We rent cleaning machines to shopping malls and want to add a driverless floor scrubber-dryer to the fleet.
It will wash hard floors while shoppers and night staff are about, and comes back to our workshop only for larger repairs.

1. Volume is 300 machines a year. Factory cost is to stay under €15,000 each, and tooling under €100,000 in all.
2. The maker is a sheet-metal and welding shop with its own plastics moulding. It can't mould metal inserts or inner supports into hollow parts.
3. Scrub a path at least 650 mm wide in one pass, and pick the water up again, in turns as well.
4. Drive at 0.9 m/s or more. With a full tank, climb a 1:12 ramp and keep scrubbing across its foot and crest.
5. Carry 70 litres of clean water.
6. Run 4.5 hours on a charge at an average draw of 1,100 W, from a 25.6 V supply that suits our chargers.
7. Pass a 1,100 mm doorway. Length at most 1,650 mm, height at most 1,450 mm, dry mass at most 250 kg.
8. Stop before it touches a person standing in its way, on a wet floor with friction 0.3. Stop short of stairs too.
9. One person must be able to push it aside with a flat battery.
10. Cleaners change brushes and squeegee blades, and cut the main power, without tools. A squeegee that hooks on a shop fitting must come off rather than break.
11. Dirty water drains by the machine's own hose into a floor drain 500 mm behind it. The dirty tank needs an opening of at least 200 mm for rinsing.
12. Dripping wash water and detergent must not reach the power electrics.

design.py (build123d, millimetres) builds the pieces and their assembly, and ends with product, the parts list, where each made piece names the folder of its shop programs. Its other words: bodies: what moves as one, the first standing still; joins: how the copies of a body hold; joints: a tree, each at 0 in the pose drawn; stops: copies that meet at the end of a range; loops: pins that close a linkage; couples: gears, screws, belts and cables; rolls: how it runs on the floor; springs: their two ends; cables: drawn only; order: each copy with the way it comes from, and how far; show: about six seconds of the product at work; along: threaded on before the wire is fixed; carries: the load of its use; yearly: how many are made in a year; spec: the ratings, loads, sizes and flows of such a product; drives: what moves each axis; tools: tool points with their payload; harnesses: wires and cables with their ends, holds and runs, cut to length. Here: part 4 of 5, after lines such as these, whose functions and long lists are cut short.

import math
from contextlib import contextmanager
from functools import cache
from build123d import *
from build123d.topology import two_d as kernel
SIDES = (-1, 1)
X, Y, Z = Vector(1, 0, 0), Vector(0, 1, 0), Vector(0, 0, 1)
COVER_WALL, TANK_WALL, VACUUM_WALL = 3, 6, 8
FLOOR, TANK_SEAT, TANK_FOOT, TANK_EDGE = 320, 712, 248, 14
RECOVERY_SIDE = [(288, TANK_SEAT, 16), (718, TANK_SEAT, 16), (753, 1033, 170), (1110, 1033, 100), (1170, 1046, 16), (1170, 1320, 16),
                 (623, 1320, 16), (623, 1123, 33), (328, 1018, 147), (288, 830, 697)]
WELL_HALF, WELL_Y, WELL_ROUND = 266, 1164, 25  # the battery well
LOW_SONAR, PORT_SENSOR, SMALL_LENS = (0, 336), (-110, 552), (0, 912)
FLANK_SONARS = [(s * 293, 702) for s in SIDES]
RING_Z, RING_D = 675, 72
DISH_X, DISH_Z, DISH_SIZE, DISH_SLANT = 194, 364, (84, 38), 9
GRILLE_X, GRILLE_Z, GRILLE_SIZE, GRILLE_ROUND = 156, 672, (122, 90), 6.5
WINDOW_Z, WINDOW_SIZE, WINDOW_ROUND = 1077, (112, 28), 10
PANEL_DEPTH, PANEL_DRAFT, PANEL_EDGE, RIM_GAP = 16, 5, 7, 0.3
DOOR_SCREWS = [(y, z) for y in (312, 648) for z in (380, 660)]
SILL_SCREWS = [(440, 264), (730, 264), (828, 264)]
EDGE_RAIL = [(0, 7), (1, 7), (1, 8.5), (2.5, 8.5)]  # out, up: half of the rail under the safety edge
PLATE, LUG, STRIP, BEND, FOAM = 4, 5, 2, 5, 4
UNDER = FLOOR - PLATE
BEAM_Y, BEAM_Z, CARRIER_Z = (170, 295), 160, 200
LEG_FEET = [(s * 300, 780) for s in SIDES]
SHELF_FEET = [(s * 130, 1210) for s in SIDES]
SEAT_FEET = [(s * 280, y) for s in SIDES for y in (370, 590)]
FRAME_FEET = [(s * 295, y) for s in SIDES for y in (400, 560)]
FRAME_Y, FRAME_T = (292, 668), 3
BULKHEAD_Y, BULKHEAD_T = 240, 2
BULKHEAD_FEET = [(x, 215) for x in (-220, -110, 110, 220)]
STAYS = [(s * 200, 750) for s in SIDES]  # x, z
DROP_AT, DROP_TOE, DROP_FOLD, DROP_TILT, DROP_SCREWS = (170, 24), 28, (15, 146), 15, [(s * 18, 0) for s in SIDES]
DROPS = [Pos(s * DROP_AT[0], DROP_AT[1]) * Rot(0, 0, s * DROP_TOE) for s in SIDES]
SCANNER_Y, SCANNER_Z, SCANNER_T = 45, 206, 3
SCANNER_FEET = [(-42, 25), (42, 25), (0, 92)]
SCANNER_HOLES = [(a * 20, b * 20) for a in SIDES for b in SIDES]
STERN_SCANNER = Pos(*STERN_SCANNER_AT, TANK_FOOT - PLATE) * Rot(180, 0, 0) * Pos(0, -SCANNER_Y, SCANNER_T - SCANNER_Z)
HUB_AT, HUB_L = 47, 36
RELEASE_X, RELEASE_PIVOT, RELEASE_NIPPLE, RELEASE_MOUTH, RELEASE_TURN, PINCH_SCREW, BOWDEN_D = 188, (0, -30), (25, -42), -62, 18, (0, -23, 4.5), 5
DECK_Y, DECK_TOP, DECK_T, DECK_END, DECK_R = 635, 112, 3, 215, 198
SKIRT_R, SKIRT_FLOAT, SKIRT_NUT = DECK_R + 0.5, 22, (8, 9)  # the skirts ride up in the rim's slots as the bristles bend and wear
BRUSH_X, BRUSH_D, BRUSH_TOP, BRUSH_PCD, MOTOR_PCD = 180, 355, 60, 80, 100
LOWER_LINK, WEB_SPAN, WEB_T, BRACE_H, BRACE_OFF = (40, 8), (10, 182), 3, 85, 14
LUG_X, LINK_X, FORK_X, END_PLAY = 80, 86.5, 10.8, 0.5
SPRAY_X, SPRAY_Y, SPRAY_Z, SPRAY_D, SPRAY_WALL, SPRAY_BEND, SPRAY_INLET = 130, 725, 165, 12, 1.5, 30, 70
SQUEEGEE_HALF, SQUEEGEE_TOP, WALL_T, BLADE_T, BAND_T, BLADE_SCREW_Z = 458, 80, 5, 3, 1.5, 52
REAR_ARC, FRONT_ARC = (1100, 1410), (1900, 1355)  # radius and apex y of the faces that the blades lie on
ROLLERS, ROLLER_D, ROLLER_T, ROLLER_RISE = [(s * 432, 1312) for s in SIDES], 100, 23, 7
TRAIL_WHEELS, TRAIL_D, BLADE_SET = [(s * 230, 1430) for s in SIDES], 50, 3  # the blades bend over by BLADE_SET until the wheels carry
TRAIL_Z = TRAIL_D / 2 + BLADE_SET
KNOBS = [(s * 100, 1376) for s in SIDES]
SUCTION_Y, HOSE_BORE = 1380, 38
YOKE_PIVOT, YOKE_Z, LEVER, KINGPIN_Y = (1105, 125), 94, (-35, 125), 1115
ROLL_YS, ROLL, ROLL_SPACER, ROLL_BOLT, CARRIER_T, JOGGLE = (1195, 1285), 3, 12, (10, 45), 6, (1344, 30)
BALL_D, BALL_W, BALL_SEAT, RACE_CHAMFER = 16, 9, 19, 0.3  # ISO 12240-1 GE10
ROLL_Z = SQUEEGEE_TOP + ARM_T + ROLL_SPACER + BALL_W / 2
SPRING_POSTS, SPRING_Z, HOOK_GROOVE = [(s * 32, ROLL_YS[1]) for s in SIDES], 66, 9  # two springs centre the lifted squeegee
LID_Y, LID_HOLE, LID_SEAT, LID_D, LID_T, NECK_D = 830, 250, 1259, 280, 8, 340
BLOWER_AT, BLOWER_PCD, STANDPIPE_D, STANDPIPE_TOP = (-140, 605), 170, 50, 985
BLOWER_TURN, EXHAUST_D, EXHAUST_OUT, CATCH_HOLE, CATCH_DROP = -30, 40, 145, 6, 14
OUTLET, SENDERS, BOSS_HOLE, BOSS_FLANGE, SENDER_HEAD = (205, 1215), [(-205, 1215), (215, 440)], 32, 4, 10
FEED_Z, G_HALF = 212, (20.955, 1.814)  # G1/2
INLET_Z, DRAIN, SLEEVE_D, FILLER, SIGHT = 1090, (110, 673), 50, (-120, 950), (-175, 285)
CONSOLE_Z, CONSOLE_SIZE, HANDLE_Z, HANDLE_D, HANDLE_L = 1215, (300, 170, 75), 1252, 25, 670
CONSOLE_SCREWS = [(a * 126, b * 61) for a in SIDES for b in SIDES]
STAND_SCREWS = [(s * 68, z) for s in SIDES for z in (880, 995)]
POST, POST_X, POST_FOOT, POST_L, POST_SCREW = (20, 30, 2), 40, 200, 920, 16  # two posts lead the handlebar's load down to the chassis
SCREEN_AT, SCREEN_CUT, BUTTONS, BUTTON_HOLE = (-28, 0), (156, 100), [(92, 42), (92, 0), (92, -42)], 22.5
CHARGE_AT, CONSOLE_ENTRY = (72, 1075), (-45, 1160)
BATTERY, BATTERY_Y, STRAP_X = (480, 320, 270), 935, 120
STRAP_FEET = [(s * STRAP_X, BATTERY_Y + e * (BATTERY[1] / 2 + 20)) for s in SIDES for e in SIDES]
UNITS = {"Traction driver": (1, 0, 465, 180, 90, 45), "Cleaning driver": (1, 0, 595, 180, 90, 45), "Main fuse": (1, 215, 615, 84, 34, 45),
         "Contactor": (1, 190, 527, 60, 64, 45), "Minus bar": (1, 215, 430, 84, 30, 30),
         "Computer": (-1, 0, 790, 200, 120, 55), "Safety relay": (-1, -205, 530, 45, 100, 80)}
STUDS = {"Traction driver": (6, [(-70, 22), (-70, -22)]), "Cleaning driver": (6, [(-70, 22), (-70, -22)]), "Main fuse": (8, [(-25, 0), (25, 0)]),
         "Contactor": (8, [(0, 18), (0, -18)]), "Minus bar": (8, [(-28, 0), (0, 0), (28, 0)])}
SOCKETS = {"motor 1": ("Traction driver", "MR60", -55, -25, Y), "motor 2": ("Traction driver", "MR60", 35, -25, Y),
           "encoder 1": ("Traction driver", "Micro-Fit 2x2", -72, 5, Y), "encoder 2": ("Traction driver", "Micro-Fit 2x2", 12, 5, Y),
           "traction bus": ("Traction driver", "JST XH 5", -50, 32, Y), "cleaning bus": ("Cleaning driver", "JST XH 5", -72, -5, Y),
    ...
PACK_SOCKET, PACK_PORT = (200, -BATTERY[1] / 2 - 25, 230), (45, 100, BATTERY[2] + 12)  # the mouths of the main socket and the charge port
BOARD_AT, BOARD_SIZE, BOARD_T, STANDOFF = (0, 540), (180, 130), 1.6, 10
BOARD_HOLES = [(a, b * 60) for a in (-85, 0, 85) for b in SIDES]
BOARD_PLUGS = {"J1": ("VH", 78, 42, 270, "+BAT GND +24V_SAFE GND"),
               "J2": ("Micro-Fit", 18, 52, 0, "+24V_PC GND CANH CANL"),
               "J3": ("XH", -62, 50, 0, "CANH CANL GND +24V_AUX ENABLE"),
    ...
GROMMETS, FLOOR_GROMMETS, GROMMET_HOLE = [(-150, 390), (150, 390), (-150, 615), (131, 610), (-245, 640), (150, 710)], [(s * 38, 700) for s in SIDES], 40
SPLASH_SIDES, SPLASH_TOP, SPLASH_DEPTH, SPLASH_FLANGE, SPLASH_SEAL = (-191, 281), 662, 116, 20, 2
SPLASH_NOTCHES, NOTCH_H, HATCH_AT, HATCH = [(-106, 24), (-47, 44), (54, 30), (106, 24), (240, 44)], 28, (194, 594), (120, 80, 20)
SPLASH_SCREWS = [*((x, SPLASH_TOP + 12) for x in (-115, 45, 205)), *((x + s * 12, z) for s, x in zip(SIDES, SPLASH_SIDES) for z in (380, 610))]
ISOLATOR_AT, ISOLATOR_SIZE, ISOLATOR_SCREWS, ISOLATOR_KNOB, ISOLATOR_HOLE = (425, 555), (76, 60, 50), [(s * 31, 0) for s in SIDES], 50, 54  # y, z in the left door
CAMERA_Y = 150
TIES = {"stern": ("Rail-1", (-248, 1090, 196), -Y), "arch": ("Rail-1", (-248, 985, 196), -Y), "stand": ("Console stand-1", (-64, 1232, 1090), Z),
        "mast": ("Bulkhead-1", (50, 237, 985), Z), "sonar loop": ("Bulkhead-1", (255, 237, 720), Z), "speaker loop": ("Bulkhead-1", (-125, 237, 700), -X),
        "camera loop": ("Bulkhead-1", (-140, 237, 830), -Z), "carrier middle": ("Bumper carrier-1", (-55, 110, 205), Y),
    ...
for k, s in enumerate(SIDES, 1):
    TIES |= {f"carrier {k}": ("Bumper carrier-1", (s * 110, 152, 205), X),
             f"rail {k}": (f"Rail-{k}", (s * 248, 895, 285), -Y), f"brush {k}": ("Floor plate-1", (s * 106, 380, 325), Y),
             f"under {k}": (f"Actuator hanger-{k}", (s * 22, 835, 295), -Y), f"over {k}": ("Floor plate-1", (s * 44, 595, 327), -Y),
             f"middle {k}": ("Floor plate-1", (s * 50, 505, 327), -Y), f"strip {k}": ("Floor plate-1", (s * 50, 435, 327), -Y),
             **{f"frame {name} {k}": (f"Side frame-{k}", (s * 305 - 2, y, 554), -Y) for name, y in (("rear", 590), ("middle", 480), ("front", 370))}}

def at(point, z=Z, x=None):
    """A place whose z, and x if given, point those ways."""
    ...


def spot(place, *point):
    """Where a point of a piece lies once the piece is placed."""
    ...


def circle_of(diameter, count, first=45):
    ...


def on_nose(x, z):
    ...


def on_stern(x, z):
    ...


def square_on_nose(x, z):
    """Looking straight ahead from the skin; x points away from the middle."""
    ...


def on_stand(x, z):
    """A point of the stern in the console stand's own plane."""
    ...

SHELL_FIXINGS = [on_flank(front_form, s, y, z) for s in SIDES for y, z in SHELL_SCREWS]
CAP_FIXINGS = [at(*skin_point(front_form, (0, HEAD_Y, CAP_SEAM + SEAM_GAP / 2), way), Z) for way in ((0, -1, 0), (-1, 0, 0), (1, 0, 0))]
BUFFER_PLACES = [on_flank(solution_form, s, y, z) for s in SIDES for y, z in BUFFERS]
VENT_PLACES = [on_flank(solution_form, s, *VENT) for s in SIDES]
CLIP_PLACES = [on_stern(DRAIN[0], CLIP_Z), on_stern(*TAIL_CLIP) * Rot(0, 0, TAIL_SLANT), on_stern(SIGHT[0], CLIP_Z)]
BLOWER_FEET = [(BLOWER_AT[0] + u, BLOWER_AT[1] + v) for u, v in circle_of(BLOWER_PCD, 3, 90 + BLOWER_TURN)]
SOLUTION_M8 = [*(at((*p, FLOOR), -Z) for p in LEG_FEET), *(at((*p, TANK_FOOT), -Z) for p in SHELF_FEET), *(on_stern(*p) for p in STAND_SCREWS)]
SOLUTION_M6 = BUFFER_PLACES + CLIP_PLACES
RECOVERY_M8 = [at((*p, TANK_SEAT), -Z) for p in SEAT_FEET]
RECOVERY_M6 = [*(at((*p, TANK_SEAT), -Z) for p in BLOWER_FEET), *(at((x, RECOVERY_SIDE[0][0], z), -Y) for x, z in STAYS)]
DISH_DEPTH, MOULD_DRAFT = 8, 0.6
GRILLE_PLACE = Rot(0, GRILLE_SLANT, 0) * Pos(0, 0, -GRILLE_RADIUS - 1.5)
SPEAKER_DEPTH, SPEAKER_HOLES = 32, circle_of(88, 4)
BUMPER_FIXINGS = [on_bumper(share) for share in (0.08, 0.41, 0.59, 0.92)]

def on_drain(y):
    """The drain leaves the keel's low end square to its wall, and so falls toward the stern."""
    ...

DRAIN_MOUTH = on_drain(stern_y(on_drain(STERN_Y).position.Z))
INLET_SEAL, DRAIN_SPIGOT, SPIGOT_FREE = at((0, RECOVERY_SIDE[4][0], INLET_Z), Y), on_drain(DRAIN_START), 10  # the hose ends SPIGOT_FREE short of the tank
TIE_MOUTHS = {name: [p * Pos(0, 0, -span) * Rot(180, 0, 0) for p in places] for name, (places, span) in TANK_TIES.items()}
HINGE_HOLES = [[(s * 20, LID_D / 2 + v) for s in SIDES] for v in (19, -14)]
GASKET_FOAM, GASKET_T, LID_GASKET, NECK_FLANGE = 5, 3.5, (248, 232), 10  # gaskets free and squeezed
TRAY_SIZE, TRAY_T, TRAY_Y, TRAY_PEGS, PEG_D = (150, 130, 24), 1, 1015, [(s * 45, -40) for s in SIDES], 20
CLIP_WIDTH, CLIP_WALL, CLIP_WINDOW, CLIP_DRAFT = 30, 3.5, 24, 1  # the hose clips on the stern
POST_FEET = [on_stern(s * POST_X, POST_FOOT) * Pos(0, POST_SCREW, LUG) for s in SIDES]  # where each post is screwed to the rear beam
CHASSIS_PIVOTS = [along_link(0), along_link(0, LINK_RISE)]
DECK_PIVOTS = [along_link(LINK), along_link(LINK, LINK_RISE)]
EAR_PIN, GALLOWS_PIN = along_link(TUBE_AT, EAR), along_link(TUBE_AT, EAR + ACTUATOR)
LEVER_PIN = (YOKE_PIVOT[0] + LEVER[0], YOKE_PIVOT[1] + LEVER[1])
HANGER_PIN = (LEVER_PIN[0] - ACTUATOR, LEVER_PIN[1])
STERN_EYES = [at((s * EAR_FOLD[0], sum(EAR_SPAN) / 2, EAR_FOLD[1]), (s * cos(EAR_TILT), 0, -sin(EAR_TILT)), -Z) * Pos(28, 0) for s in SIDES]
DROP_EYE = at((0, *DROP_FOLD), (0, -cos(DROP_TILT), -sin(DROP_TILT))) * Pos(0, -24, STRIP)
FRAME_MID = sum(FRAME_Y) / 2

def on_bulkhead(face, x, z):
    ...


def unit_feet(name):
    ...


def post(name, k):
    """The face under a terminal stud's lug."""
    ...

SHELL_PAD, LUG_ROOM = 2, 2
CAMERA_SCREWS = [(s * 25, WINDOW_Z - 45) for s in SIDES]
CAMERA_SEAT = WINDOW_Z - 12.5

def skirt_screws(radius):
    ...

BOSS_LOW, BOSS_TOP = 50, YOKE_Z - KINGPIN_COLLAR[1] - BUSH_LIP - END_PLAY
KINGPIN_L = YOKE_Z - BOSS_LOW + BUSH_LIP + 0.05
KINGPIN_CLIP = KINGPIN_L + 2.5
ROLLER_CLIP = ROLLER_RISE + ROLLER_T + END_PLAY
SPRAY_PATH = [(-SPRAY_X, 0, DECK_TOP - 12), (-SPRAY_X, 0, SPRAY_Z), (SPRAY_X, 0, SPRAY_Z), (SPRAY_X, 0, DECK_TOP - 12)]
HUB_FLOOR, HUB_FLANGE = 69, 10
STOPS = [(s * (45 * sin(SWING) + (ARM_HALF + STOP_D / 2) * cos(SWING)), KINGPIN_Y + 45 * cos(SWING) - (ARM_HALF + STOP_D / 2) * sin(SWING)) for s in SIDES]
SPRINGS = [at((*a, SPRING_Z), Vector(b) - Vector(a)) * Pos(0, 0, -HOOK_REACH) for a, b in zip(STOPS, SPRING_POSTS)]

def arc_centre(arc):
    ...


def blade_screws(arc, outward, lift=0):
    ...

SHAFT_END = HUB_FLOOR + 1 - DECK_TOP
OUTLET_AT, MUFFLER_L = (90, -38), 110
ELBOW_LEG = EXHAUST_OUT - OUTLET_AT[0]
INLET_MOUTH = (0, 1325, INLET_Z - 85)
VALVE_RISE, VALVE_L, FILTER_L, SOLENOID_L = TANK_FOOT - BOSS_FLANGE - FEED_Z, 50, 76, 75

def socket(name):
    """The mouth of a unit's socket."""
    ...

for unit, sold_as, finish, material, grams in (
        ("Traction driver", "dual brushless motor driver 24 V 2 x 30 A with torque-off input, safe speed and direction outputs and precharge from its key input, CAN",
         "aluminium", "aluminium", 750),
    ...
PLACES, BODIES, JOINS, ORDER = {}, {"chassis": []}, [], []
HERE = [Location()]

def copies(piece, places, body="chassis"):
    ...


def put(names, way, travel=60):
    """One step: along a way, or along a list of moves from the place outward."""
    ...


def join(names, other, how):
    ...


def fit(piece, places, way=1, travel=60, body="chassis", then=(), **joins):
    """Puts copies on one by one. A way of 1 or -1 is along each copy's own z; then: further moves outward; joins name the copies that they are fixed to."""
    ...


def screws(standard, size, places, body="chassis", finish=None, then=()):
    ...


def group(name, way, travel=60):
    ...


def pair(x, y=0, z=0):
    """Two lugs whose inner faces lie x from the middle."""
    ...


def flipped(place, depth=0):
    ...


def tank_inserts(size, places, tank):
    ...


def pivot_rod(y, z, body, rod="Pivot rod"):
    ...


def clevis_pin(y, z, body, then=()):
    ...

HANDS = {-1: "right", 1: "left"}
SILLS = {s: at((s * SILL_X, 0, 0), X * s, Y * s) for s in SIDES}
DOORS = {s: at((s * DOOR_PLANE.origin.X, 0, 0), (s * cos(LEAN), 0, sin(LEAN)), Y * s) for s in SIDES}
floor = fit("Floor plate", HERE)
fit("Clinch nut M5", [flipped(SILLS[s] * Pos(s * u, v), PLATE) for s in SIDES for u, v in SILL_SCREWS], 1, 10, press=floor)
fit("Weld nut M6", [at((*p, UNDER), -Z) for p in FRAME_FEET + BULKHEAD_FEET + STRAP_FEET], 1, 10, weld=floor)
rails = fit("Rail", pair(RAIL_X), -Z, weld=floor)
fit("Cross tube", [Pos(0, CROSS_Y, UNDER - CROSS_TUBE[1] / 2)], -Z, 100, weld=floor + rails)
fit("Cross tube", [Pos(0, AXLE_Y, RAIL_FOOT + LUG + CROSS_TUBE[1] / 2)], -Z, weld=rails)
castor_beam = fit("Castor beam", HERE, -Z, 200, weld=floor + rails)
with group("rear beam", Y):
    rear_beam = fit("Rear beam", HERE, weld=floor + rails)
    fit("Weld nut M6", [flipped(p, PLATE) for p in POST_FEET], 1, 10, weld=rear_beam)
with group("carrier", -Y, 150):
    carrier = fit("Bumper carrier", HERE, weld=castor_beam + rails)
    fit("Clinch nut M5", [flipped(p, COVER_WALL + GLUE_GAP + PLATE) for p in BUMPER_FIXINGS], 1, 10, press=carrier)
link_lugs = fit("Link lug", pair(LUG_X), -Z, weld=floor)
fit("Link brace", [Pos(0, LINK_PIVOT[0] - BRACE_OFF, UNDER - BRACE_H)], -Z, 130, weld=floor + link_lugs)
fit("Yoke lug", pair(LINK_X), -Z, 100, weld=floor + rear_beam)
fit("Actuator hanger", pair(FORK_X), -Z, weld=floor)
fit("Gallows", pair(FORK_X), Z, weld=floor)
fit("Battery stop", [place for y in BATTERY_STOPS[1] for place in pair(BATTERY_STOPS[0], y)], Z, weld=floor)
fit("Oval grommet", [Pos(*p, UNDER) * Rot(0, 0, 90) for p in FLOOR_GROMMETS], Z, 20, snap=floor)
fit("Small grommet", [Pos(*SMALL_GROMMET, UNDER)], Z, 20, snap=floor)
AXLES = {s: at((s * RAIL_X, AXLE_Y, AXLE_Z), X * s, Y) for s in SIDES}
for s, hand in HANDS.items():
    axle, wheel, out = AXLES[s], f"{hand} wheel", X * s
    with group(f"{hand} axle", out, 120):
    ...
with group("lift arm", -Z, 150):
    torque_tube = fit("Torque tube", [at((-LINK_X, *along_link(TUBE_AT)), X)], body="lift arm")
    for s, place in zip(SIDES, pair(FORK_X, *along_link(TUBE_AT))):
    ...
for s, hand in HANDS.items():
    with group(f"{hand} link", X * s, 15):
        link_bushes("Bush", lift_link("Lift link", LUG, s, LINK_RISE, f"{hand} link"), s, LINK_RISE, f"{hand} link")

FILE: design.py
for pivot, rod in zip(CHASSIS_PIVOTS, ("Lower rod", "Pivot rod")):
    pivot_rod(*pivot, "chassis", rod)
DECK_ACTUATOR, SQUEEGEE_ACTUATOR = at((0, *GALLOWS_PIN), -Z, -X), at((0, *HANGER_PIN), Y, X)
put(copies("Actuator case", [DECK_ACTUATOR], "deck actuator") + copies("Actuator rod", [DECK_ACTUATOR], "deck actuator rod"), [(0, 42, 0), (0, 0, 300)])
clevis_pin(*GALLOWS_PIN, "chassis")
clevis_pin(*EAR_PIN, "lift arm", [Y * 80, Z * -300])

# The squeegee's yoke and arm.
with group("yoke", -Z, 200):
    yoke = fit("Yoke", HERE, body="yoke")
    fit("Kingpin", [at((0, KINGPIN_Y, YOKE_Z), -Z)], body="yoke", weld=yoke)  # 309L filler; the pin is masked for the coat
    stop_pins = fit("Stop pin", [at((*p, YOKE_Z), -Z) for p in STOPS], 1, 20, "yoke", weld=yoke)
    fit("Yoke lever", pair(FORK_X), Z, body="yoke", weld=yoke)
    fit("Bush", [at((s * (LUG_X + LUG), *YOKE_PIVOT), X * s) for s in SIDES], 1, 12, "yoke", press=yoke)
    for pin, place in zip(stop_pins, PLACES["Stop pin"]):
        fit("Swing stop", [place], 1, 45, "yoke", press=[pin])
    with group("swing arm", -Z):
        arm = fit("Swing arm", HERE, body="swing arm")
        boss = fit("Swing boss", [Pos(0, KINGPIN_Y)], -Z, body="swing arm", weld=arm)
        fit("Spring post", [at((*p, SQUEEGEE_TOP), -Z) for p in SPRING_POSTS], 1, 25, "swing arm", weld=arm)
        fit("Kingpin bush", [at((0, KINGPIN_Y, BOSS_LOW), -Z), at((0, KINGPIN_Y, BOSS_TOP))], 1, 12, "swing arm", press=boss)
        balls = [Pos(0, y, ROLL_Z) for y in ROLL_YS]
        fit("Roll bolt", [at((0, y, SQUEEGEE_TOP), -Z) for y in ROLL_YS], 1, 55, "swing arm")
        fit("Nut M10", [flipped(balls[0], BALL_W / 2)], Z, 45, "swing arm")
        fit("Roll spacer", [flipped(balls[1], BALL_W / 2)], Z, 45, "swing arm")
        with group("squeegee carrier", Z):
            squeegee_carrier = fit("Squeegee carrier", HERE, body="squeegee")
            for ball in balls:
                race = copies("Roll race", [ball], "squeegee")
                put(race + copies("Roll ball", [ball], "swing arm"), Z, 15)
                join(race, squeegee_carrier[0], "press")
                join(squeegee_carrier, race[0], "stake")
        fit("Lock nut M10", [ball * Pos(0, 0, BALL_W / 2) for ball in balls], Z, 25, "swing arm")
    fit("Kingpin washer", [at((0, KINGPIN_Y, YOKE_Z - KINGPIN_L), -Z)], 1, 20, "yoke")
    fit("Rod clip", [at((0, KINGPIN_Y, YOKE_Z - KINGPIN_CLIP), -Z, Y)], -Y, 20, "yoke")
    fit("Centring spring", SPRINGS, -Z, 40, "yoke")
pivot_rod(*YOKE_PIVOT, "chassis")
put(copies("Light actuator case", [SQUEEGEE_ACTUATOR], "squeegee actuator") + copies("Light actuator rod", [SQUEEGEE_ACTUATOR], "squeegee actuator rod"),
    [(0, 0, -40), (0, -110, 0), (0, 0, -250)])
clevis_pin(*HANGER_PIN, "chassis")
clevis_pin(*LEVER_PIN, "yoke", [Z * -75, Y * 260])
for s, hand in HANDS.items():
    for part, z in (("Drive wheel", 0), ("Wheel washer", HUB_AT + HUB_L), ("Wheel nut", HUB_AT + HUB_L + 3)):
        fit(part, [AXLES[s] * Pos(0, 0, z)], 1, 100, f"{hand} wheel")

# The deck is welded (TIG) and fitted out aside, then hung on its links.
BRUSHES = {s: Pos(s * BRUSH_X, DECK_Y) for s in SIDES}
DECK_HALVES = [Pos(s * DECK_END, DECK_Y) * Rot(0, 0, -90 * s) for s in SIDES]
with group("deck", -Z, 360):
    deck = fit("Deck plate", [Pos(0, DECK_Y)], body="deck")
    fit("Deck rim", DECK_HALVES, -Z, body="deck", weld=deck)
    deck_lugs = fit("Deck lug", pair(LUG_X), Z, body="deck", weld=deck)
    fit("Deck brace", [Pos(0, DECK_PIVOTS[0][0] + BRACE_OFF + WEB_T, DECK_TOP)], Z, 140, "deck", weld=deck + deck_lugs)
    spray = fit("Spray pipe", [Pos(0, SPRAY_Y)], Z, body="deck", weld=deck)
    fit("Spray nipple", [at((SPRAY_INLET, SPRAY_Y + SPRAY_D / 2, SPRAY_Z), Y)], body="deck", weld=spray)
    fit("Spray jet", [Pos(s * SPRAY_X, SPRAY_Y, SPRAY_PATH[0][2]) for s in SIDES], -Z, body="deck", weld=spray)
    for (s, hand), half in zip(HANDS.items(), DECK_HALVES):
        skirt = f"{hand} skirt"
        fit("Deck skirt", [half], X * s, 450, skirt)
        fit("Skirt band", [half], X * s, 450, skirt)
        fit("Sleeve nut", [flipped(half * p, SKIRT_NUT[1]) for p in skirt_screws(SKIRT_R + BLADE_T)], 1, 15, skirt)
        screws("ISO7380", "M5x10", [half * p for p in skirt_screws(SKIRT_R + BLADE_T + BAND_T)], skirt)
        centre, brush = BRUSHES[s], f"{hand} brush"
        motor = centre * Pos(0, 0, DECK_TOP)
        output = copies("Brush output", [motor], brush)
        put(copies("Brush gearbox", [motor], "deck") + copies("Brush stator", [motor], "deck") + copies("Brush rotor", [motor], f"{hand} brush rotor") + output, Z)
        screws("ISO7380", "M8x16", [flipped(motor * Pos(u, v), DECK_T) for u, v in circle_of(MOTOR_PCD, 4)], "deck")
        fit("Key", [motor * Pos(0, 0, SHAFT_END / 2)], X, 20, brush, press=output)
        with group(f"{hand} hub", -Z):
            hub = fit("Brush hub", [centre], body=brush)
            fit("Drive pin", [centre * Pos(u, v, BRUSH_TOP - 10) for u, v in circle_of(BRUSH_PCD, 3, 0)], -Z, 30, brush, press=hub)
            magnets = fit("Magnet", [centre * Pos(u, v, BRUSH_TOP) for u, v in circle_of(BRUSH_PCD, 3, 60)], -Z, 30, brush, glue=hub)
        fit("Hub washer", [centre * Pos(0, 0, HUB_FLOOR - 4)], -Z, 30, brush)
        fit("Lock washer", [centre * Pos(0, 0, HUB_FLOOR - 6)], -Z, 30, brush)
        screws("ISO4762", "M8x20", [flipped(centre, 6 - HUB_FLOOR)], brush)
        drive_ring = copies("Brush ring", [centre], brush)
        put(copies("Brush", [centre], brush) + drive_ring, -Z, 70)
        join(magnets, drive_ring[0], "magnet")
for pivot, rod in zip(DECK_PIVOTS, ("Lower rod", "Pivot rod")):
    pivot_rod(*pivot, "deck", rod)

# Battery, solution tank and water feed.
PACK = Pos(0, BATTERY_Y, FLOOR)
PACK_MOUNTS = {f"pack {end}": PACK * Pos(-STRAP_X, y, BATTERY[2] + 3 + STRIP) for end, y in (("rear", 90), ("middle", -15), ("front", -120))}
fit("Battery", [PACK], Z, 300)
for s in SIDES:
    with group(f"{HANDS[s]} strap", Z, 300):
        strap = fit("Battery strap", [PACK * Pos(s * STRAP_X, 0)])
        fit("Battery pad", [PACK * Pos(s * STRAP_X, 0, BATTERY[2] - 1)], -Z, 20, glue=strap)
screws("ISO4762", "M6x12", [Pos(*p, FLOOR + 2) for p in STRAP_FEET])
fit("Tie mount", list(PACK_MOUNTS.values()), 1, 20, glue=["Battery strap-1"])
with group("solution tank", Z, 800):
    solution = fit("Solution tank", HERE)
    fit("Drain sleeve", [on_drain(WELL_Y - 6)], 1, 130, weld=solution)  # hot-gas and spin welds
    for tie, mouths in TIE_MOUTHS.items():
        fit(tie, mouths, 1, 120, weld=solution)
    fit("Filler neck", [on_stern(*FILLER)], weld=solution)
    fit("Sight stub", [on_stern(*SIGHT) * Pos(0, 0, -8)], weld=solution)
    fit("Tank boss", [at((*p, TANK_FOOT), -Z) for p in (OUTLET, SENDERS[0])], weld=solution)
    tank_inserts(8, SOLUTION_M8, solution)
    tank_inserts(6, SOLUTION_M6, solution)
    fit("Tank plug", VENT_PLACES, 1, 25, weld=solution)
    fit("Flank buffer", BUFFER_PLACES, 1, 25)
    fit("Level transmitter", [at((*SENDERS[0], TANK_FOOT - BOSS_FLANGE), -Z)], 1, 30)
screws("ISO7380", "M8x16", [*(at((*p, UNDER), -Z) for p in LEG_FEET), *(at((*p, TANK_FOOT - PLATE), -Z) for p in SHELF_FEET)], then=[Z * -80])
FEED = Pos(*OUTLET, FEED_Z)
SOLENOID = FEED * Pos(0, -VALVE_L - FILTER_L)
with group("feed", [Z * -11, Y * 55, Z * -22, Y * 250]):
    fit("Ball valve", [FEED])
    fit("Water filter", [FEED * Pos(0, -VALVE_L)], -Y, 14)
    fit("Solenoid valve", [SOLENOID], -Y, 14)

# Bulkhead and electronics.
BOARD = on_bulkhead(-1, *BOARD_AT) * Pos(0, 0, STANDOFF)
with group("bulkhead", Z, 100):
    bulkhead = fit("Bulkhead", HERE)
    fit("Clinch nut M5", [flipped(p, COVER_WALL + SHELL_PAD + BULKHEAD_T) for p in SHELL_FIXINGS], 1, 10, press=bulkhead)
    fit("Clinch nut M4", [*(flipped(p, 3 + BULKHEAD_T) for unit in UNITS for p in unit_feet(unit)), *(on_bulkhead(1, *p) for p in CAMERA_SCREWS),
                          *(on_bulkhead(-1, *p) for p in SPLASH_SCREWS)], 1, 10, press=bulkhead)
    fit("Cover seal", [on_bulkhead(1, 0, 0)], 1, 20, glue=bulkhead)
    fit("Shell pad", [p * Pos(0, 0, -COVER_WALL - SHELL_PAD) for p in SHELL_FIXINGS], 1, 10, glue=bulkhead)
    fit("Standoff", [BOARD * Pos(u, v, -STANDOFF - BULKHEAD_T) for u, v in BOARD_HOLES], -1, 20, press=bulkhead)
    fit(f"Grommet {BULKHEAD_T}", [at((x, BULKHEAD_Y, z), Y) for x, z in GROMMETS], 1, 20, snap=bulkhead)
    for unit in UNITS:
        fit(unit, [on_bulkhead(*UNITS[unit][:3])])
        screws("ISO7380", "M4x8", unit_feet(unit))
    fit("Fuse link", [post("Main fuse", 1)], 1, 30)
    fit("Control board", [BOARD])
    screws("ISO7380", "M3x6", [BOARD * Pos(u, v, BOARD_T) for u, v in BOARD_HOLES])
    fit("Camera bracket", HERE, -Y)
    screws("ISO7380", "M4x8", [at((x, BULKHEAD_Y - 2, z), -Y) for x, z in CAMERA_SCREWS])
    fit("Depth camera", [Pos(0, CAMERA_Y, CAMERA_SEAT)])
    screws("ISO7380", "M4x8", [at((s * 22.5, CAMERA_Y + 44, CAMERA_SEAT - 2), -Z) for s in SIDES])
screws("ISO4762", "M6x12", [Pos(*p, FLOOR + BULKHEAD_T) for p in BULKHEAD_FEET])
for unit, (size, posts) in STUDS.items():
    fit(f"Lock nut M{size}", [post(unit, k) * Pos(0, 0, LUG_ROOM) for k in range(len(posts))], 1, 20, then=[Y * 20, Z * 650])
SPLASH = on_bulkhead(1, 0, 0) * Pos(0, 0, SPLASH_SEAL)
splash_cover = fit("Splash cover", [SPLASH], Y, 3, then=[Z * 750])
screws("ISO7380", "M4x10", [SPLASH * Pos(-x, z, COVER_WALL) for x, z in SPLASH_SCREWS])
fit("Fuse hatch", [SPLASH * Pos(-HATCH_AT[0], HATCH_AT[1], SPLASH_DEPTH)], 1, 20, snap=splash_cover)
ISOLATOR = DOORS[1] * Pos(ISOLATOR_AT)
for s, place in zip(SIDES, (Pos(0, 2 * FRAME_MID) * Rot(0, 0, 180), Location())):
    with group(f"{HANDS[s]} frame", Z, 450):
        side_frame = fit("Side frame", [place])
        fit("Clinch nut M5", [flipped(DOORS[s] * Pos(s * u, v), FRAME_T) for u, v in DOOR_SCREWS], 1, 10, press=side_frame)
        if s > 0:
            isolator = fit("Isolator", [ISOLATOR], -1, 25)
            screws("ISO7380", "M5x10", [ISOLATOR * Pos(p) for p in ISOLATOR_SCREWS])
            fit("Isolator knob", [ISOLATOR], 1, 25, press=isolator)
screws("ISO4762", "M6x12", [Pos(*p, FLOOR + FRAME_T) for p in FRAME_FEET[:2]], then=[X * 45, Z * 450])
screws("ISO4762", "M6x12", [Pos(*p, FLOOR + FRAME_T) for p in FRAME_FEET[2:]], then=[X * -45, Z * 450])

# Drop sensors, scanner and bumper.
for side, hand in zip(DROPS, HANDS.values()):
    with group(f"{hand} drop sensor", -Z, 100):
        fit("Drop bracket", [side])
        fit("Drop sensor", [side * DROP_EYE], 1, 30)
        fit("Sensor nut", [flipped(side * DROP_EYE, STRIP)], 1, 25)
    screws("ISO7380", "M4x8", [side * at((*p, CARRIER_Z - PLATE - STRIP), -Z) for p in DROP_SCREWS])
fit("Levelling pad", [Pos(*p, CARRIER_Z - 0.2) for p in SCANNER_FEET], Z, 20)
for scanner, mount, way in (("Scanner", Location(), Z), ("Stern scanner", STERN_SCANNER, [Z * -48, Y * 250])):
    with group(scanner.lower(), way):
        fit("Scanner plate", [mount])
        fit(scanner, [mount * Pos(0, SCANNER_Y, SCANNER_Z)])
        screws("ISO7380", "M4x8", [mount * at((u, SCANNER_Y + v, SCANNER_Z - SCANNER_T), -Z) for u, v in SCANNER_HOLES])
screws("ISO4762", "M4x12", [Pos(*p, SCANNER_Z) for p in SCANNER_FEET])
screws("ISO7380", "M4x6", [STERN_SCANNER * Pos(*p, SCANNER_Z) for p in SCANNER_FEET])
fit("Drop sensor", STERN_EYES, 1, 30)
fit("Sensor nut", [flipped(eye, PLATE) for eye in STERN_EYES], 1, 20, then=[Y * 200])
fit("Bumper cover", HERE, -Y, 350)
edge_rail = fit("Edge rail", HERE, -Y, 350)
screws("ISO7380", "M5x12", [p * Pos(0, 0, EDGE_RAIL[-1][0]) for p in BUMPER_FIXINGS])
fit("Safety edge", HERE, -Y, 350, snap=edge_rail)

# Recovery tank with blower, float and lid. It is rinsed in place; changing the battery under it is workshop work, with shell and hoses off.
BLOWER, NECK = Pos(*BLOWER_AT, TANK_SEAT - GASKET_T) * Rot(0, 0, BLOWER_TURN), Pos(0, LID_Y, LID_SEAT)
with group("recovery tank", Z, 600):
    recovery = fit("Recovery tank", HERE)
    standpipe = fit("Standpipe", [Pos(*BLOWER_AT, TANK_SEAT)], -Z, 320, weld=recovery)
    drain = fit("Drain spigot", [DRAIN_SPIGOT], weld=recovery)
    drain_clamp = fit("Drain clamp", [DRAIN_SPIGOT * Pos(0, 0, 15)])  # drawn up through the left door once the hose is on
    fit("Lid neck", [NECK], weld=recovery)
    tank_inserts(8, RECOVERY_M8, recovery)
    tank_inserts(6, RECOVERY_M6, recovery)
    fit("Tank boss", [at((*SENDERS[1], TANK_SEAT), -Z)], weld=recovery)
    fit("Level sender", [at((*SENDERS[1], TANK_SEAT - BOSS_FLANGE), -Z)], 1, 260)
    tank_seal = fit("Pipe seal", [INLET_SEAL], 1, 25, press=recovery)
    head = Pos(*BLOWER_AT, STANDPIPE_TOP)
    put(copies("Float valve", [head]) + copies("Float ball", [head * Pos(80, 0, -67)]), [(0, 0, 25), (100, 70, 0), (0, 0, 136), (0, LID_Y - BLOWER_AT[1] - 70, 0), (0, 0, 250)])
    join(["Float valve-1"], standpipe[0], "snap")
    shelf, way_out = Pos(0, TRAY_Y, RECOVERY_SIDE[2][1] + VACUUM_WALL), [Y * (LID_Y - TRAY_Y), Z * 300]
    fit("Tray peg", [shelf * Pos(p) for p in TRAY_PEGS], Z, 10, then=way_out, weld=recovery)  # hot-gas welded, with the tray as their jig
    fit("Debris tray", [shelf], Z, 25, then=way_out, rests=recovery)
    fit("Blower gasket", [BLOWER * Pos(0, 0, (GASKET_T + GASKET_FOAM) / 2)], -Z)
    fit("Blower spacer", [at((*p, TANK_SEAT), -Z) for p in BLOWER_FEET], 1, 10)
    blower = fit("Blower", [BLOWER], -Z)
    screws("ISO4762", "M6x20", [at((*p, TANK_SEAT - GASKET_T - 5), -Z) for p in BLOWER_FEET])
    # The damp exhaust goes down through the floor, away from the drivers.
    outlet, muffler_top = BLOWER * at((0, -OUTLET_AT[0], OUTLET_AT[1]), -Y), BLOWER * at((0, -EXHAUST_OUT, OUTLET_AT[1] - ELBOW_LEG), -Z)
    clamp = fit("Exhaust clamp", [outlet * Pos(0, 0, 5)], 1, 30)
    elbow = fit("Exhaust elbow", [outlet], 1, 30, press=blower, clamp=clamp)
    fit("Exhaust clamp", [muffler_top * Pos(0, 0, -14)], 1, 30, clamp=elbow)
    muffler = fit("Muffler", [muffler_top], 1, 30, press=elbow)
    clamp = fit("Exhaust clamp", [muffler_top * Pos(0, 0, MUFFLER_L + 5)], 1, 30)
    fit("Exhaust hose", [muffler_top * Pos(0, 0, MUFFLER_L)], 1, 30, press=muffler, clamp=clamp)
    with group("lid", Z):
        lid = fit("Lid", [NECK * Pos(0, 0, GASKET_T)], body="lid")
        fit("Lid gasket", [NECK * Pos(0, 0, GASKET_T - GASKET_FOAM)], -Z, body="lid", glue=lid)
    put(copies("Hinge base", [NECK]) + copies("Hinge leaf", [NECK], "lid"), Z)
    screws("TAPPING", "4.2x13", [NECK * Pos(u, v, 3) for u, v in HINGE_HOLES[0]])
    screws("ISO7380", "M4x10", [NECK * Pos(u, v, GASKET_T + LID_T + 2) for u, v in HINGE_HOLES[1]], "lid")
for x, y in SEAT_FEET:
    screws("ISO7380", "M8x16", [at((x, y, TANK_SEAT - FRAME_T), -Z)], then=[Z * -60, X * x])
fit("Tank stay", [at((x, BULKHEAD_Y + BULKHEAD_T, z), Y) for x, z in STAYS], Z, 150)
screws("ISO4762", "M6x60", [at((x, BULKHEAD_Y, z), -Y) for x, z in STAYS])

# Console and hoses on the stern.
fit("Filler cap", [on_stern(*FILLER) * at((0, 75, 45), Y)], 1, 25, press=["Filler neck-1"])
STAND = on_stern(0, CONSOLE_Z)
CONSOLE = STAND * Pos(0, 0, LUG + CONSOLE_SIZE[2])
handle = STAND * at((0, on_stand(0, HANDLE_Z)[1], -HANDLE_D / 2), X)
RELEASE = Pos(handle.position + X * RELEASE_X)
BOWDEN_CLIPS = [*(on_stern(POST_X + POST[0] / 2, z) * at((0, 0, LUG + POST[1] / 2), -X, -Z) for z in (940, 640, 340)), at((105, 1205, TANK_FOOT - PLATE), -Z)]
fit("Cable clip", BOWDEN_CLIPS[-1:], 1, 20, glue=rear_beam)
with group("stand", Y, 200):
    stand = fit("Console stand", [STAND])
    bar = fit("Handlebar", [handle * Pos(0, 0, -HANDLE_L / 2)], -Y, weld=stand)
    posts = fit("Stand post", [p * at((0, -POST_SCREW, POST[1] / 2), Y) for p in POST_FEET], Y, weld=stand)
    lever_clamp = copies("Lever clamp", [RELEASE])
    put(lever_clamp + copies("Release lever", [RELEASE], "release lever"), X, 170)
    join(lever_clamp, bar[0], "clamp")
    screws("ISO7380", "M5x12", [RELEASE * Pos(PINCH_SCREW)])
    fit("Cable clip", BOWDEN_CLIPS[:-1], 1, 20, glue=posts[1:])
    fit("Handle grip", [handle * Pos(0, 0, HANDLE_L / 2), flipped(handle, HANDLE_L / 2)], 1, 140, press=bar)
    fit(f"Grommet {LUG}", [STAND * Pos(on_stand(*CONSOLE_ENTRY))], 1, 20, snap=stand)
    inlet_seal = fit("Pipe seal", [STAND * Pos(*on_stand(0, INLET_Z), LUG)], 1, 25, press=stand)
    fit("Charge socket", [STAND * Pos(*on_stand(*CHARGE_AT), LUG)])
    fit("Panel nut", [flipped(STAND * Pos(on_stand(*CHARGE_AT)))], 1, 30)
screws("ISO7380", "M8x16", [on_stern(*p) * Pos(0, 0, LUG) for p in STAND_SCREWS])
screws("ISO4762", "M6x40", [p * Pos(0, 0, POST[1]) for p in POST_FEET])
fit("Inlet elbow", HERE, Y, 180, press=tank_seal + inlet_seal)
fit("Socket boot", PLACES["Charge socket"][:], -1, 14, then=[X * 150], press=["Charge socket-1"])
with group("console", Plane(STAND).z_dir, 100):
    hood = fit("Console cover", [STAND * Pos(0, 0, LUG)])
    fit("Console boss", [STAND * Pos(u, v, LUG) for u, v in CONSOLE_SCREWS], -1, 80, glue=hood)
    fit("Touchscreen", [CONSOLE * Pos(SCREEN_AT)], glue=hood)
    for part, place in zip(("Stop button", "Release button", "Key switch"), BUTTONS):
        fit(part, [CONSOLE * Pos(place)])
        fit("Panel nut", [flipped(CONSOLE * Pos(place), COVER_WALL)], 1, 80)
screws("ISO4762", "M5x80", [CONSOLE * Pos(p) for p in CONSOLE_SCREWS])
fit("Drain clip", CLIP_PLACES[:2])
fit("Sight clip", CLIP_PLACES[2:])
fit("Clip washer", [p * Pos(0, 0, CLIP_WALL) for p in CLIP_PLACES], 1, 100)
screws("ISO4762", "M6x16", [p * Pos(0, 0, CLIP_WALL + 1.6) for p in CLIP_PLACES])
fit("Drain hose", HERE, Plane(DRAIN_MOUTH).z_dir, 620, press=drain, clamp=drain_clamp, snap=["Drain clip-1", "Drain clip-2"])
sight_clamp = fit("Sight clamp", [on_stern(*SIGHT) * Pos(0, 0, 15)])
fit("Sight hose", [on_stern(*SIGHT)], 1, 100, press=["Sight stub-1"], clamp=sight_clamp, snap=["Sight clip-1"])

# The squeegee is welded (TIG), gets its blades and hangs on the arm by two knobs.
with group("squeegee", Y, 200):
    beam = fit("Squeegee plate", HERE, body="squeegee")
    fit("Weld nut M8", [at((*p, SQUEEGEE_TOP - LUG), -Z) for p in KNOBS], 1, 10, "squeegee", weld=beam)
    fit("Roller post", [Pos(*p, SQUEEGEE_TOP) for p in ROLLERS], 1, 10, "squeegee", weld=beam)
    fit("Suction stub", [Pos(0, SUCTION_Y, SQUEEGEE_TOP - LUG)], body="squeegee", weld=beam)
    for name, arc in (("Rear", REAR_ARC), ("Front", FRONT_ARC)):
        fit(f"{name} wall", [arc_centre(arc)], -Z, body="squeegee", weld=beam)
    for name, arc, outward in (("Rear", REAR_ARC, 1), ("Front", FRONT_ARC, -1)):
        for strip in ("blade", "band"):
            fit(f"{name} {strip}", [arc_centre(arc)], Y * outward, body="squeegee")
        fit("Thumb screw", [arc_centre(arc) * p for p in blade_screws(arc, outward, BLADE_T + BAND_T)], 1, 13, "squeegee")
    for hand, roller, trail in zip(HANDS.values(), ROLLERS, TRAIL_WHEELS):
        fit("Wall roller", [Pos(*roller, SQUEEGEE_TOP + ROLLER_RISE + 0.1)], body=f"{hand} wall roller")
        fit("Rod clip", [Pos(*roller, SQUEEGEE_TOP + ROLLER_CLIP)], -X, 20, "squeegee")
        with group(f"{hand} trail", -Z):  # two nuts set its height, and with it the bend of the blades
            put(copies("Trail fork", [Pos(*trail, TRAIL_Z)], "squeegee") + copies("Trail wheel", [at((*trail, TRAIL_Z), X)], f"{hand} trail wheel"), -Z)
            fit("Nut M8", [at((*trail, SQUEEGEE_TOP - LUG), -Z)], Z, 30, "squeegee")
        fit("Lock nut M8", [Pos(*trail, SQUEEGEE_TOP)], 1, 20, "squeegee")
CUFFS = {"Suction stub-1": Pos(0, SUCTION_Y, SQUEEGEE_TOP + 45), "Inlet elbow-1": at(INLET_MOUTH, -Z)}
for spigot, place in CUFFS.items():
    fit("Hose cuff", [place], 1, 40, "chassis" if spigot == "Inlet elbow-1" else "squeegee", press=[spigot])
fit("Star knob", [Pos(*p, SQUEEGEE_TOP + CARRIER_T) for p in KNOBS], 1, 20, "squeegee")

# The shell gets its sensors, speakers and cap, and goes on from the front.
DISHES = [square_on_nose(s * DISH_X, DISH_Z) * Rot(0, DISH_SLANT, 0) for s in SIDES]
SMALL_SONARS = [on_nose(*LOW_SONAR) * Pos(0, 0, 0.05), *(place * Pos(0, 0, -DISH_DEPTH) for place in DISHES)]
LARGE_SONARS = [square_on_nose(0, RING_Z) * Pos(0, 0, -14), *(on_nose(*p) * Pos(0, 0, 0.05) for p in (PORT_SENSOR, *FLANK_SONARS))]
SPEAKERS = [square_on_nose(s * GRILLE_X, GRILLE_Z) * Pos(0, 0, -SPEAKER_DEPTH) for s in SIDES]
SHELL_MOUNTS = {f"nose {k}": flipped(on_nose(x, z), COVER_WALL + gap) * Rot(0, 0, turn)
                for k, (x, z, turn, gap) in enumerate(((110, 860, 90, 0.15), (-150, 600, 90, 0.3), (-120, 755, 90, 0.6), (120, 755, 90, 0.6),
                                                       (-45, 810, 0, 0.05), (-100, 880, 90, 0.12)), 1)}
with group("shell", -Y, 650):
    shell = fit("Front shell", HERE)
    fit("Tie mount", list(SHELL_MOUNTS.values()), 1, 20, glue=shell)
    fit("Camera window", [square_on_nose(0, WINDOW_Z)], glue=shell)
    fit("Ring bezel", [square_on_nose(0, RING_Z)], glue=shell)
    fit("Sonar dish", DISHES, -Y, glue=shell)
    for place in SPEAKERS:
        frame = fit("Speaker frame", [place * Pos(0, 0, SPEAKER_DEPTH)], glue=shell)
        fit("Speaker grille", [place * Pos(0, 0, SPEAKER_DEPTH) * GRILLE_PLACE], -Y, glue=frame)
        fit("Speaker", [place], -1, 20)
        screws("TAPPING", "4.2x13", [flipped(place * Pos(u, v), 3) for u, v in SPEAKER_HOLES])
    for kind, places in (("Small sonar", SMALL_SONARS), ("Large sonar", LARGE_SONARS), ("Small camera", [on_nose(*SMALL_LENS) * Pos(0, 0, 0.15)])):
        fit(kind, places, 1, 30)
        seats = [flipped(p, COVER_WALL + (1.5 if abs(p.position.X) > DISH_X else -0.2)) for p in places]  # the shoulders are hollow behind
        fit("Sensor seal", seats, 1, 22)
        fit("Sensor nut", [p * Pos(0, 0, 2.7) for p in seats], 1, 20)
    fit("Cap seal", HERE, Z, glue=shell)
    with group("cap", Z):
        cap = fit("Top cap", HERE)
        fit("Cap block", [p * Pos(0, 0, -COVER_WALL - 0.2) for p in CAP_FIXINGS], -1, 20, glue=cap)
    fit("Shell block", [p * Pos(0, 0, -COVER_WALL - 0.2) * Rot(0, 0, 180) for p in CAP_FIXINGS], -1, 30, glue=shell)
    screws("TAPPING", "4.2x25", [p * at((-14, 0, -COVER_WALL - 12.2), -X) for p in CAP_FIXINGS])
    fit("Tank seal", HERE, Y, 400, glue=shell + cap)
screws("ISO7380", "M5x12", [p * Pos(0, 0, 0.05) for p in SHELL_FIXINGS])

# Sills and doors.
for s, hand in HANDS.items():
    for name, place, fixings in (("sill", SILLS[s], SILL_SCREWS), ("door", DOORS[s], DOOR_SCREWS)):
        with group(f"{hand} {name}", X * s):
            panel = fit(f"{hand.title()} {name}", [place])
            fit("Panel boss", [place * Pos(s * u, v) for u, v in fixings], -1, 20, glue=panel)
        screws("ISO7380", "M5x25", [place * Pos(s * u, v, PANEL_DEPTH) for u, v in fixings], finish="#2c4876 paint")

# ---------------------------------------------------------------- wiring
# Rails. BAT: the battery, 25.6 V, behind its BMS, its own 150 A fuse and the two-pole isolator in the left door, in 35 mm2. The BMS lets no current
# out of the charge port, so the charge socket is dead.
# DRIVE: BAT behind a slow 125 A fuse and the contactor, to both drivers in 25 mm2. With every motor at its rating it carries 54 A for cleaning and
# 24 A for traction; level scrubbing takes about half of that. +BAT: 10 A fuse, to the board's key relay and the key switch (3 A).
# +24V behind that relay feeds +24V_PC (4 A), +24V_AUX (3 A: screen, scanners, drop sensors, valve, safety relay, and the drivers' key inputs, which
# precharge them before the contactor closes), +5V (sonars, level transmitter) and +3V3 (controller, level sender).
# Stop circuit. Stop button, safety edge, the charge socket's interlock, four drop sensors and the two scanners' protective fields open both outputs of the
# safety relay. +24V_SAFE (5 A) feeds the contactor's coil, the actuator bridges and the brakes; ENABLE feeds the drivers' torque-off inputs and the coil of
# the board's brake relay. Either alone takes the torque off wheels and brushes and breaks the brakes' current. The relay closes only while the
# contactor's mirror contact shows it open, and after button, edge, drop or charging only on a reset by the key.
# Fields. On a wet floor (friction 0.3, 0.15 s to react, dirty tank full) the robot stops in 530 from 1.06 m/s, and in 43, or 86 down a ramp, from the 0.2 m/s at which it
# creeps. The traction driver tells the relay CREEP (both wheels under that speed), AHEAD and ASTERN (a wheel turns that way). The relay sets the front
# field to 700 ahead and 1100 wide, or while creeping to 120 round the bumper, and heeds it with AHEAD. With ASTERN, as in a turn on the spot, it demands
# CREEP and heeds the stern field, 150 round the squeegee's sweep. A robot that a field has stopped so gets its torque back, and can back or turn away.
# Pushing. While the robot is stopped, the release button feeds the brakes from the key switch; without power the lever under the left grip opens them.
# Wheel motors, encoders: traction driver, by the trunks. Brush motors, blower: cleaning driver, by their leads. Brakes, actuators, water valve,
# level sensors, sonars: control board. Scanner, cameras, speakers: computer. Stern scanner, rear drop sensors: safety relay, by the stern lead.
# Computer, board, drivers and screen share a CAN bus.
HARNESSES = []
HOLDS = {name: {"tie": on, "at": list(point), "along": list(along)} for name, (on, point, along) in TIES.items()}
for k, (name, place) in enumerate((PACK_MOUNTS | SHELL_MOUNTS).items(), 1):
    HOLDS[name] = {"tie": f"Tie mount-{k}", "at": list(spot(place, 0, 0, 11 if name in PACK_MOUNTS else 7.5)), "along": list(Plane(place).y_dir)}


def end(on, by, point, out, **more):
    return {"on": on, "by": by, "at": list(Vector(point)), "out": list(out), **more}


def behind(on, by, place, depth):
    return end(on, by, spot(place, 0, 0, -depth), -Plane(place).z_dir, row=list(Plane(place).x_dir))


def plug(name):
    unit, kind, _, _, out = SOCKETS[name]
    return end(f"{unit}-1", kind, socket(name).position, out, row=list(Plane(socket(name)).x_dir), keyed="label and lead length")


def ring_lug(unit, k, out):
    return end(f"{unit}-1", f"ring M{STUDS[unit][0]}", post(unit, k).position, out, row=list(Y))


def on_board(ref):
    return {"board": "Control board-1", "ref": ref, "keyed": "label and lead length"}


def cable(kind, diameter, ref, first, to, colours, amps):
    """A cable from a connector of the board, from that pin on."""
    nets = BOARD_PLUGS[ref][4].split()[first - 1:]
    return {"kind": kind, "d": diameter, "from": ref, "to": to,
            "cores": [[net, str(first + k), str(k + 1), colour, amps if k < 2 else 0.02] for k, (net, colour) in enumerate(zip(nets, colours.split()))]}


def on_relay(poles, u, side):
    """A terminal block in the safety relay's top (side 1) or bottom."""
    face, x, z, _, height, depth = UNITS["Safety relay"]
    return end("Safety relay-1", f"pluggable 3.81 {poles}", spot(on_bulkhead(face, x, z), u, side * height / 2, depth / 2), Z * side, row=list(Y), keyed="coding pins",
               fitted_in_place=True)


def relay_cable(kind, diameter, first, to, nets, colours, amps, pin=1):
    """A cable from a terminal block of the safety relay, from that pole on."""
    return {"kind": kind, "d": diameter, "from": "relay", "to": to,
            "cores": [[net, str(first + k), str(pin + k), colour, amps if k < 2 else 0.02] for k, (net, colour) in enumerate(zip(nets.split(), colours.split()))]}


def on_isolator(u, v, **more):
    """The pair of terminals in that side of the isolator."""
    width, height, depth = ISOLATOR_SIZE
    side = Plane(ISOLATOR * at((u * width / 2, v * height / 2, -FRAME_T - depth / 2), (u, v, 0)))
    return end("Isolator-1", "ferrule", side.origin, side.z_dir, row=list(side.x_dir), pitch=20, amps=200, mm2=50, **more)


def harness(name, after, ends, runs, wires=(), cables=(), **breakouts):
    named = [stop for run in runs for stop in (run["via"] if isinstance(run, dict) else run) if isinstance(stop, str)]
    holds = {stop: HOLDS[stop] for stop in named if stop in HOLDS} | {stop: {"at": list(point), "along": list(along)} for stop, (point, along) in breakouts.items()}
    ends = {stop: on_board(stop) for stop in named if stop in BOARD_PLUGS} | ends
    HARNESSES.append({"name": name, "after": after, "ends": ends, "holds": holds, "runs": runs, "wires": list(wires), "cables": list(cables)})


def braided(*via):
    return {"via": list(via), "cover": "braid"}


def twisted(*via):
    return {"via": list(via), "cover": "twisted"}


OPEN_CHASSIS, FRAMES_ON, TANKS_ON, STAND_ON, BEFORE_SHELL = "@bulkhead", "@left frame", "Tank stay-2", "Inlet elbow-1", "Star knob-2"
WHEEL_AMPS, BRUSH_AMPS, BLOWER_AMPS, LOGIC_AMPS = 12, 17, 20, 8
TRACTION_AMPS, CLEANING_AMPS = 2 * WHEEL_AMPS, 2 * BRUSH_AMPS + BLOWER_AMPS
BATTERY_AMPS = TRACTION_AMPS + CLEANING_AMPS + LOGIC_AMPS
harness("Battery leads", FRAMES_ON, {"pack": end("Battery-1", "SB175", spot(PACK, *PACK_SOCKET), -Y, row=list(X)), "isolator": on_isolator(1, 0)},
        [braided("pack", 255, "isolator")],
        [["PACK+", "pack.1", "isolator.1", "35 mm2 red flex", BATTERY_AMPS], ["PACK-", "pack.2", "isolator.2", "35 mm2 black flex", BATTERY_AMPS]])
harness("Isolator leads", OPEN_CHASSIS, {"isolator": on_isolator(0, -1, after=FRAMES_ON), "fuse": ring_lug("Main fuse", 0, -Z), "bar": ring_lug("Minus bar", 0, -Z)},
        [["isolator", 235, [265, 432, 385], "battery"], ["battery", 330, [250, 320, 375], [250, 320, 480], "fuse"], ["battery", 170, [234, 300, 345], "bar"]],
        [["BAT", "isolator.1", "fuse.1", "35 mm2 red flex", BATTERY_AMPS], ["GND", "isolator.2", "bar.1", "35 mm2 black flex", BATTERY_AMPS]])
harness("Driver feed", OPEN_CHASSIS, {"contactor": ring_lug("Contactor", 1, -X),
                                      "traction": ring_lug("Traction driver", 0, X), "cleaning": ring_lug("Cleaning driver", 1, X)},
        [["contactor", 105, "traction"], ["contactor", 125, "cleaning"]],
        [["DRIVE", "contactor.1", "traction.1", "25 mm2 red flex", TRACTION_AMPS], ["DRIVE", "contactor.1", "cleaning.1", "25 mm2 red flex", CLEANING_AMPS]])
harness("Traction return", OPEN_CHASSIS, {"bar": ring_lug("Minus bar", 2, -X), "driver": ring_lug("Traction driver", 1, X)},
        [["bar", 105, "driver"]], [["GND", "bar.1", "driver.1", "25 mm2 black flex", TRACTION_AMPS]])
harness("Cleaning return", OPEN_CHASSIS, {"bar": ring_lug("Minus bar", 1, Z), "driver": ring_lug("Cleaning driver", 0, X)},
        [["bar", 290, [210, 330, 500], [160, 335, 590], "driver"]], [["GND", "bar.1", "driver.1", "25 mm2 black flex", CLEANING_AMPS]])
harness("Logic supply", OPEN_CHASSIS,
        {"fuse": end("Main fuse-1", "spade 6.3", (173, 278, 603), -X), "bar": end("Minus bar-1", "spade 6.3", (180, 258, 445), Z), "coil": end("Contactor-1", "lead", (160, 265, 547), -X),
         "level": end("Level sender-1", "Superseal 2", spot(PLACES["Level sender"][0], 0, 0, SENDER_HEAD), -Z, after=TANKS_ON)},
        [braided("J1", 145, [100, 180, 595], [131, 205, 612], "y"), ["J8", 165, [110, 180, 565], [135, 205, 603], "y"], ["y", 45, "fuse"], ["y", 210, [122, 278, 585], [125, 262, 505], "bar"],
         ["y", 95, [134, 276, 580], "coil"], ["J8", 510, [105, 170, 570], [145, 195, 690], [150, 241, 705], [175, 315, 685], [205, 400, 640], "level"]],
        [["+BAT", "fuse.1", "J1.1", "AWG16 red", LOGIC_AMPS], ["GND", "bar.1", "J1.2", "AWG16 black", LOGIC_AMPS],
         ["+24V_SAFE", "J1.3", "coil.1", "AWG20 orange", 0.4], ["GND", "J1.4", "coil.2", "AWG20 black", 0.4],
         ["+24V_AUX", "J8.3", "coil.3", "AWG22 red", 0.01], ["FEEDBACK", "J8.4", "coil.4", "AWG22 yellow", 0.01]],
        [cable("2x0.34 cable", 4, "J8", 1, "level", "white brown", 0.01)], y=((131, 250, 610), Y))

for k, (s, hand) in enumerate(HANDS.items(), 1):
    motor = [[f"{hand} {phase}", f"power.{n}", f"stator.{n}", f"2.5 mm2 {colour} flex", WHEEL_AMPS] for n, (phase, colour) in enumerate(zip("UVW", ("yellow", "green", "blue")), 1)]
    motor += [["BRAKE", f"J{3 + k}.9", "brake.1", "AWG20 grey", 0.7], ["GND", f"J{3 + k}.10", "brake.2", "AWG20 black", 0.7]]
    encoder = {"kind": "4x0.25 screened cable", "d": 5, "from": "signal", "to": "encoder",
               "cores": [[f"{hand} encoder {net}", str(n), str(n), colour, 0.05] for n, (net, colour) in enumerate(zip(("5V", "0V", "A", "B"), ("brown", "white", "green", "yellow")), 1)]}
    ends = {"power": plug(f"motor {k}"), "signal": plug(f"encoder {k}"), "stator": end(f"Traction stator-{k}", "lead", spot(AXLES[s], -68, 0, -120), -Y),
            "brake": end(f"Traction brake-{k}", "lead", spot(AXLES[s], -44, 0, -182), -Y), "encoder": end(f"Traction encoder-{k}", "lead", spot(AXLES[s], -38, 0, -210), -Y)}
    runs = [["stator", 135, [s * 110, 900, 150], "axle"], ["brake", 130, [s * 72, 915, 150], "axle"], ["encoder", 140, [s * 50, 915, 145], "axle"],
            braided("axle", 160, [s * 45, 880, 275], f"under {k}", 247, [s * 38, 700, 318], f"over {k}", 92, f"middle {k}", 72, f"strip {k}", 140, [s * 54, 362, 331], "bay"),
            ["bay", 95, [SOCKETS[f"motor {k}"][2], 332, 420], "power"], ["bay", 138 + 7 * s, [SOCKETS[f"encoder {k}"][2] + s * 8, 340, 440], "signal"],
            braided("bay", 405, [s * 105, 315, 425], [s * 150, 241, 390], [s * 120, 175, 410], [s * 65, 170, 480], f"J{3 + k}")]
    lift = cable("5x0.5 cable", 6, f"J{3 + k}", 1, "actuator", "red black orange white brown", 2.4)
    if s < 0:
        ends |= {"actuator": end("Light actuator case-1", "lead", spot(SQUEEGEE_ACTUATOR, 0, 40, 20), -Y), "water": end("Level transmitter-1", "Superseal 3", spot(PLACES["Level transmitter"][0], 0, 0, SENDER_HEAD), -Z)}
        runs += [["actuator", 335, [-25, 785, 218], [-85, 815, 242], [-65, 885, 288], "under 1"], ["water", 165, [-225, 1170, 180], "stern", 107, "arch", 145, "rail 1", 280, [-140, 865, 295], "under 1"]]
        water = cable("3x0.34 cable", 4.7, "J4", 6, "water", "brown blue white", 0.01)
    else:
        ends |= {"actuator": end("Actuator case-1", "lead", spot(DECK_ACTUATOR, 0, 59, 38), Y), "water": end("Solenoid valve-1", "Superseal 2", spot(SOLENOID, 0, -42, 45), -Y)}
        runs += [["actuator", 315, [10, 625, 442], [40, 672, 380], "over 2"], ["water", 155, "rail 2", 280, [140, 865, 295], "under 2"]]
        water = cable("2x0.5 cable", 4.8, "J5", 6, "water", "red blue", 0.35)
    harness(f"{hand.title()} trunk", OPEN_CHASSIS, ends, runs, motor, [encoder, lift, water], axle=((s * 70, 885, 205), Z), bay=((s * 58, 322, 375), Z))
    harness(f"{hand.title()} brush lead", OPEN_CHASSIS, {"driver": plug(f"brush {k}"), "motor": end(f"Brush stator-{k}", "lead", spot(BRUSHES[s], 0, -35, DECK_TOP + 226), -Y)},
            [braided("driver", 345, [s * 30, 340, 540], [s * 95, 345, 440], [s * 106, 330, 355], f"brush {k}", 285, [s * 122, 450, 362], [s * 165, 520, 368], "motor")],
            [[f"{hand} brush +", "driver.1", "motor.1", "AWG12 red silicone", BRUSH_AMPS], [f"{hand} brush -", "driver.2", "motor.2", "AWG12 black silicone", BRUSH_AMPS]])

harness("Blower lead", OPEN_CHASSIS,
        {"driver": plug("blower"), "motor": end("Blower-1", "Deutsch 2", spot(BLOWER, 0, 0, -120) - Y * 48, -Y, amps=25, mm2=4, after=TANKS_ON)},  # the DTP size
        [braided("driver", 480, [-45, 340, 585], [-20, 345, 450], [-32, 325, 360], [-36, 360, 328], [-28, 398, 370], "gallows", 295, [-70, 440, 560], "motor")],
        [["blower +", "driver.1", "motor.1", "AWG12 red silicone", BLOWER_AMPS], ["blower -", "driver.2", "motor.2", "AWG12 black silicone", BLOWER_AMPS]])
harness("Driver bus", OPEN_CHASSIS, {"cleaning": plug("cleaning bus"), "traction": plug("traction bus")},
        [twisted("J3", 290, [-105, 190, 605], [-144, 241, 618], [-115, 315, 605], "cleaning"), twisted("cleaning", 130, [-65, 320, 545], "traction")],
        [[net, f"{a}.{n}", f"{b}.{n}", f"AWG24 {colour}", 0.5 if n in (3, 4) else 0.05] for a, b in (("J3", "cleaning"), ("cleaning", "traction"))
         for n, (net, colour) in enumerate(zip(BOARD_PLUGS["J3"][4].split(), ("yellow", "green", "black", "red", "orange")), 1)])
harness("Speed lead", OPEN_CHASSIS, {"driver": plug("speed"), "relay": on_relay(4, 11, 1)},
        [twisted("driver", 285, [-135, 270, 510], [-155, 275, 590], [-156, 241, 615], [-175, 205, 630], "relay")],
        [[net, f"driver.{n}", f"relay.{n}", f"AWG24 {colour}", 0.02] for n, (net, colour) in enumerate((("CREEP", "white"), ("AHEAD", "blue"), ("ASTERN", "violet"), ("GND", "black")), 1)])
CHARGE_SOCKET = PLACES["Charge socket"][0]
harness("Console cable", STAND_ON,
        {"screen": behind("Touchscreen-1", "JST XH 4", CONSOLE * Pos(0, 25), 20), "stop": behind("Stop button-1", "screw", CONSOLE * Pos(BUTTONS[0]), 28),
         "release": behind("Release button-1", "screw", CONSOLE * Pos(BUTTONS[1]), 28), "key": behind("Key switch-1", "screw", CONSOLE * Pos(BUTTONS[2]), 28),
         "interlock": behind("Charge socket-1", "screw", CHARGE_SOCKET * Pos(0, 4.5), 28), "relay": on_relay(2, -11, 1)},
        [braided("J6", 275, [-105, 160, 590], [-200, 150, 650], "y"), ["relay", 105, [-222, 175, 630], "y"], ["stand", 255, [-40, 1205, 1140], [40, 1185, 1125], [70, 1182, 1085], "interlock"],
         braided("y", 210, [-245, 241, 640], [-275, 305, 590], "frame front 1", 112, "frame middle 1", 112, "frame rear 1",
                 320, [-215, 710, 590], "pack front", 107, "pack middle", 107, "pack rear", 615, [-115, 1110, 685], [-80, 1125, 960], [-60, 1166, 1038], "stand"),
         ["stand", 200, [-38, 1239, 1162], [-15, 1252, 1215], "screen"], ["stand", 210, [-45, 1239, 1169], [-72, 1252, 1232], "stop"],
         ["stand", 175, [-51, 1239, 1164], [-75, 1254, 1198], "release"], ["stand", 150, [-50, 1222, 1135], [-50, 1239, 1155], "key"]],
        cables=[cable("4x0.34 twisted-pair cable", 5, "J6", 1, "screen", "red black yellow green", 0.3), cable("3x0.34 cable", 4.2, "J6", 5, "key", "brown white green", 1.5),
                cable("4x0.34 cable", 4.8, "J6", 8, "stop", "brown white blue black", 0.05), cable("2x0.34 cable", 4, "J6", 12, "release", "brown white", 1.4),
                relay_cable("2x0.34 cable", 4, 1, "interlock", "CHARGE_A CHARGE_B", "brown white", 0.01)], y=((-245, 210, 642), Y))
harness("Charge lead", STAND_ON, {"socket": behind("Charge socket-1", "screw", CHARGE_SOCKET * Pos(0, -2), 28),
                                  "pack": end("Battery-1", "SB50", spot(PACK, *PACK_PORT), Z, row=list(X), after=OPEN_CHASSIS)},
        [["socket", 525, [72, 1195, 1071], [72, 1166, 1038], [55, 1080, 900], "pack"]],
        [["charge +", "socket.1", "pack.1", "6 mm2 red flex", 25], ["charge -", "socket.2", "pack.2", "6 mm2 black flex", 25]])
harness("Computer lead", OPEN_CHASSIS, {"computer": plug("supply")}, [twisted("J2", 150, [20, 190, 640], "computer")],
        [[net, f"J2.{n}", f"computer.{n}", f"AWG20 {colour}", 2 if n < 3 else 0.05]
         for n, (net, colour) in enumerate(zip(BOARD_PLUGS["J2"][4].split(), ("red", "black", "yellow", "green")), 1)])
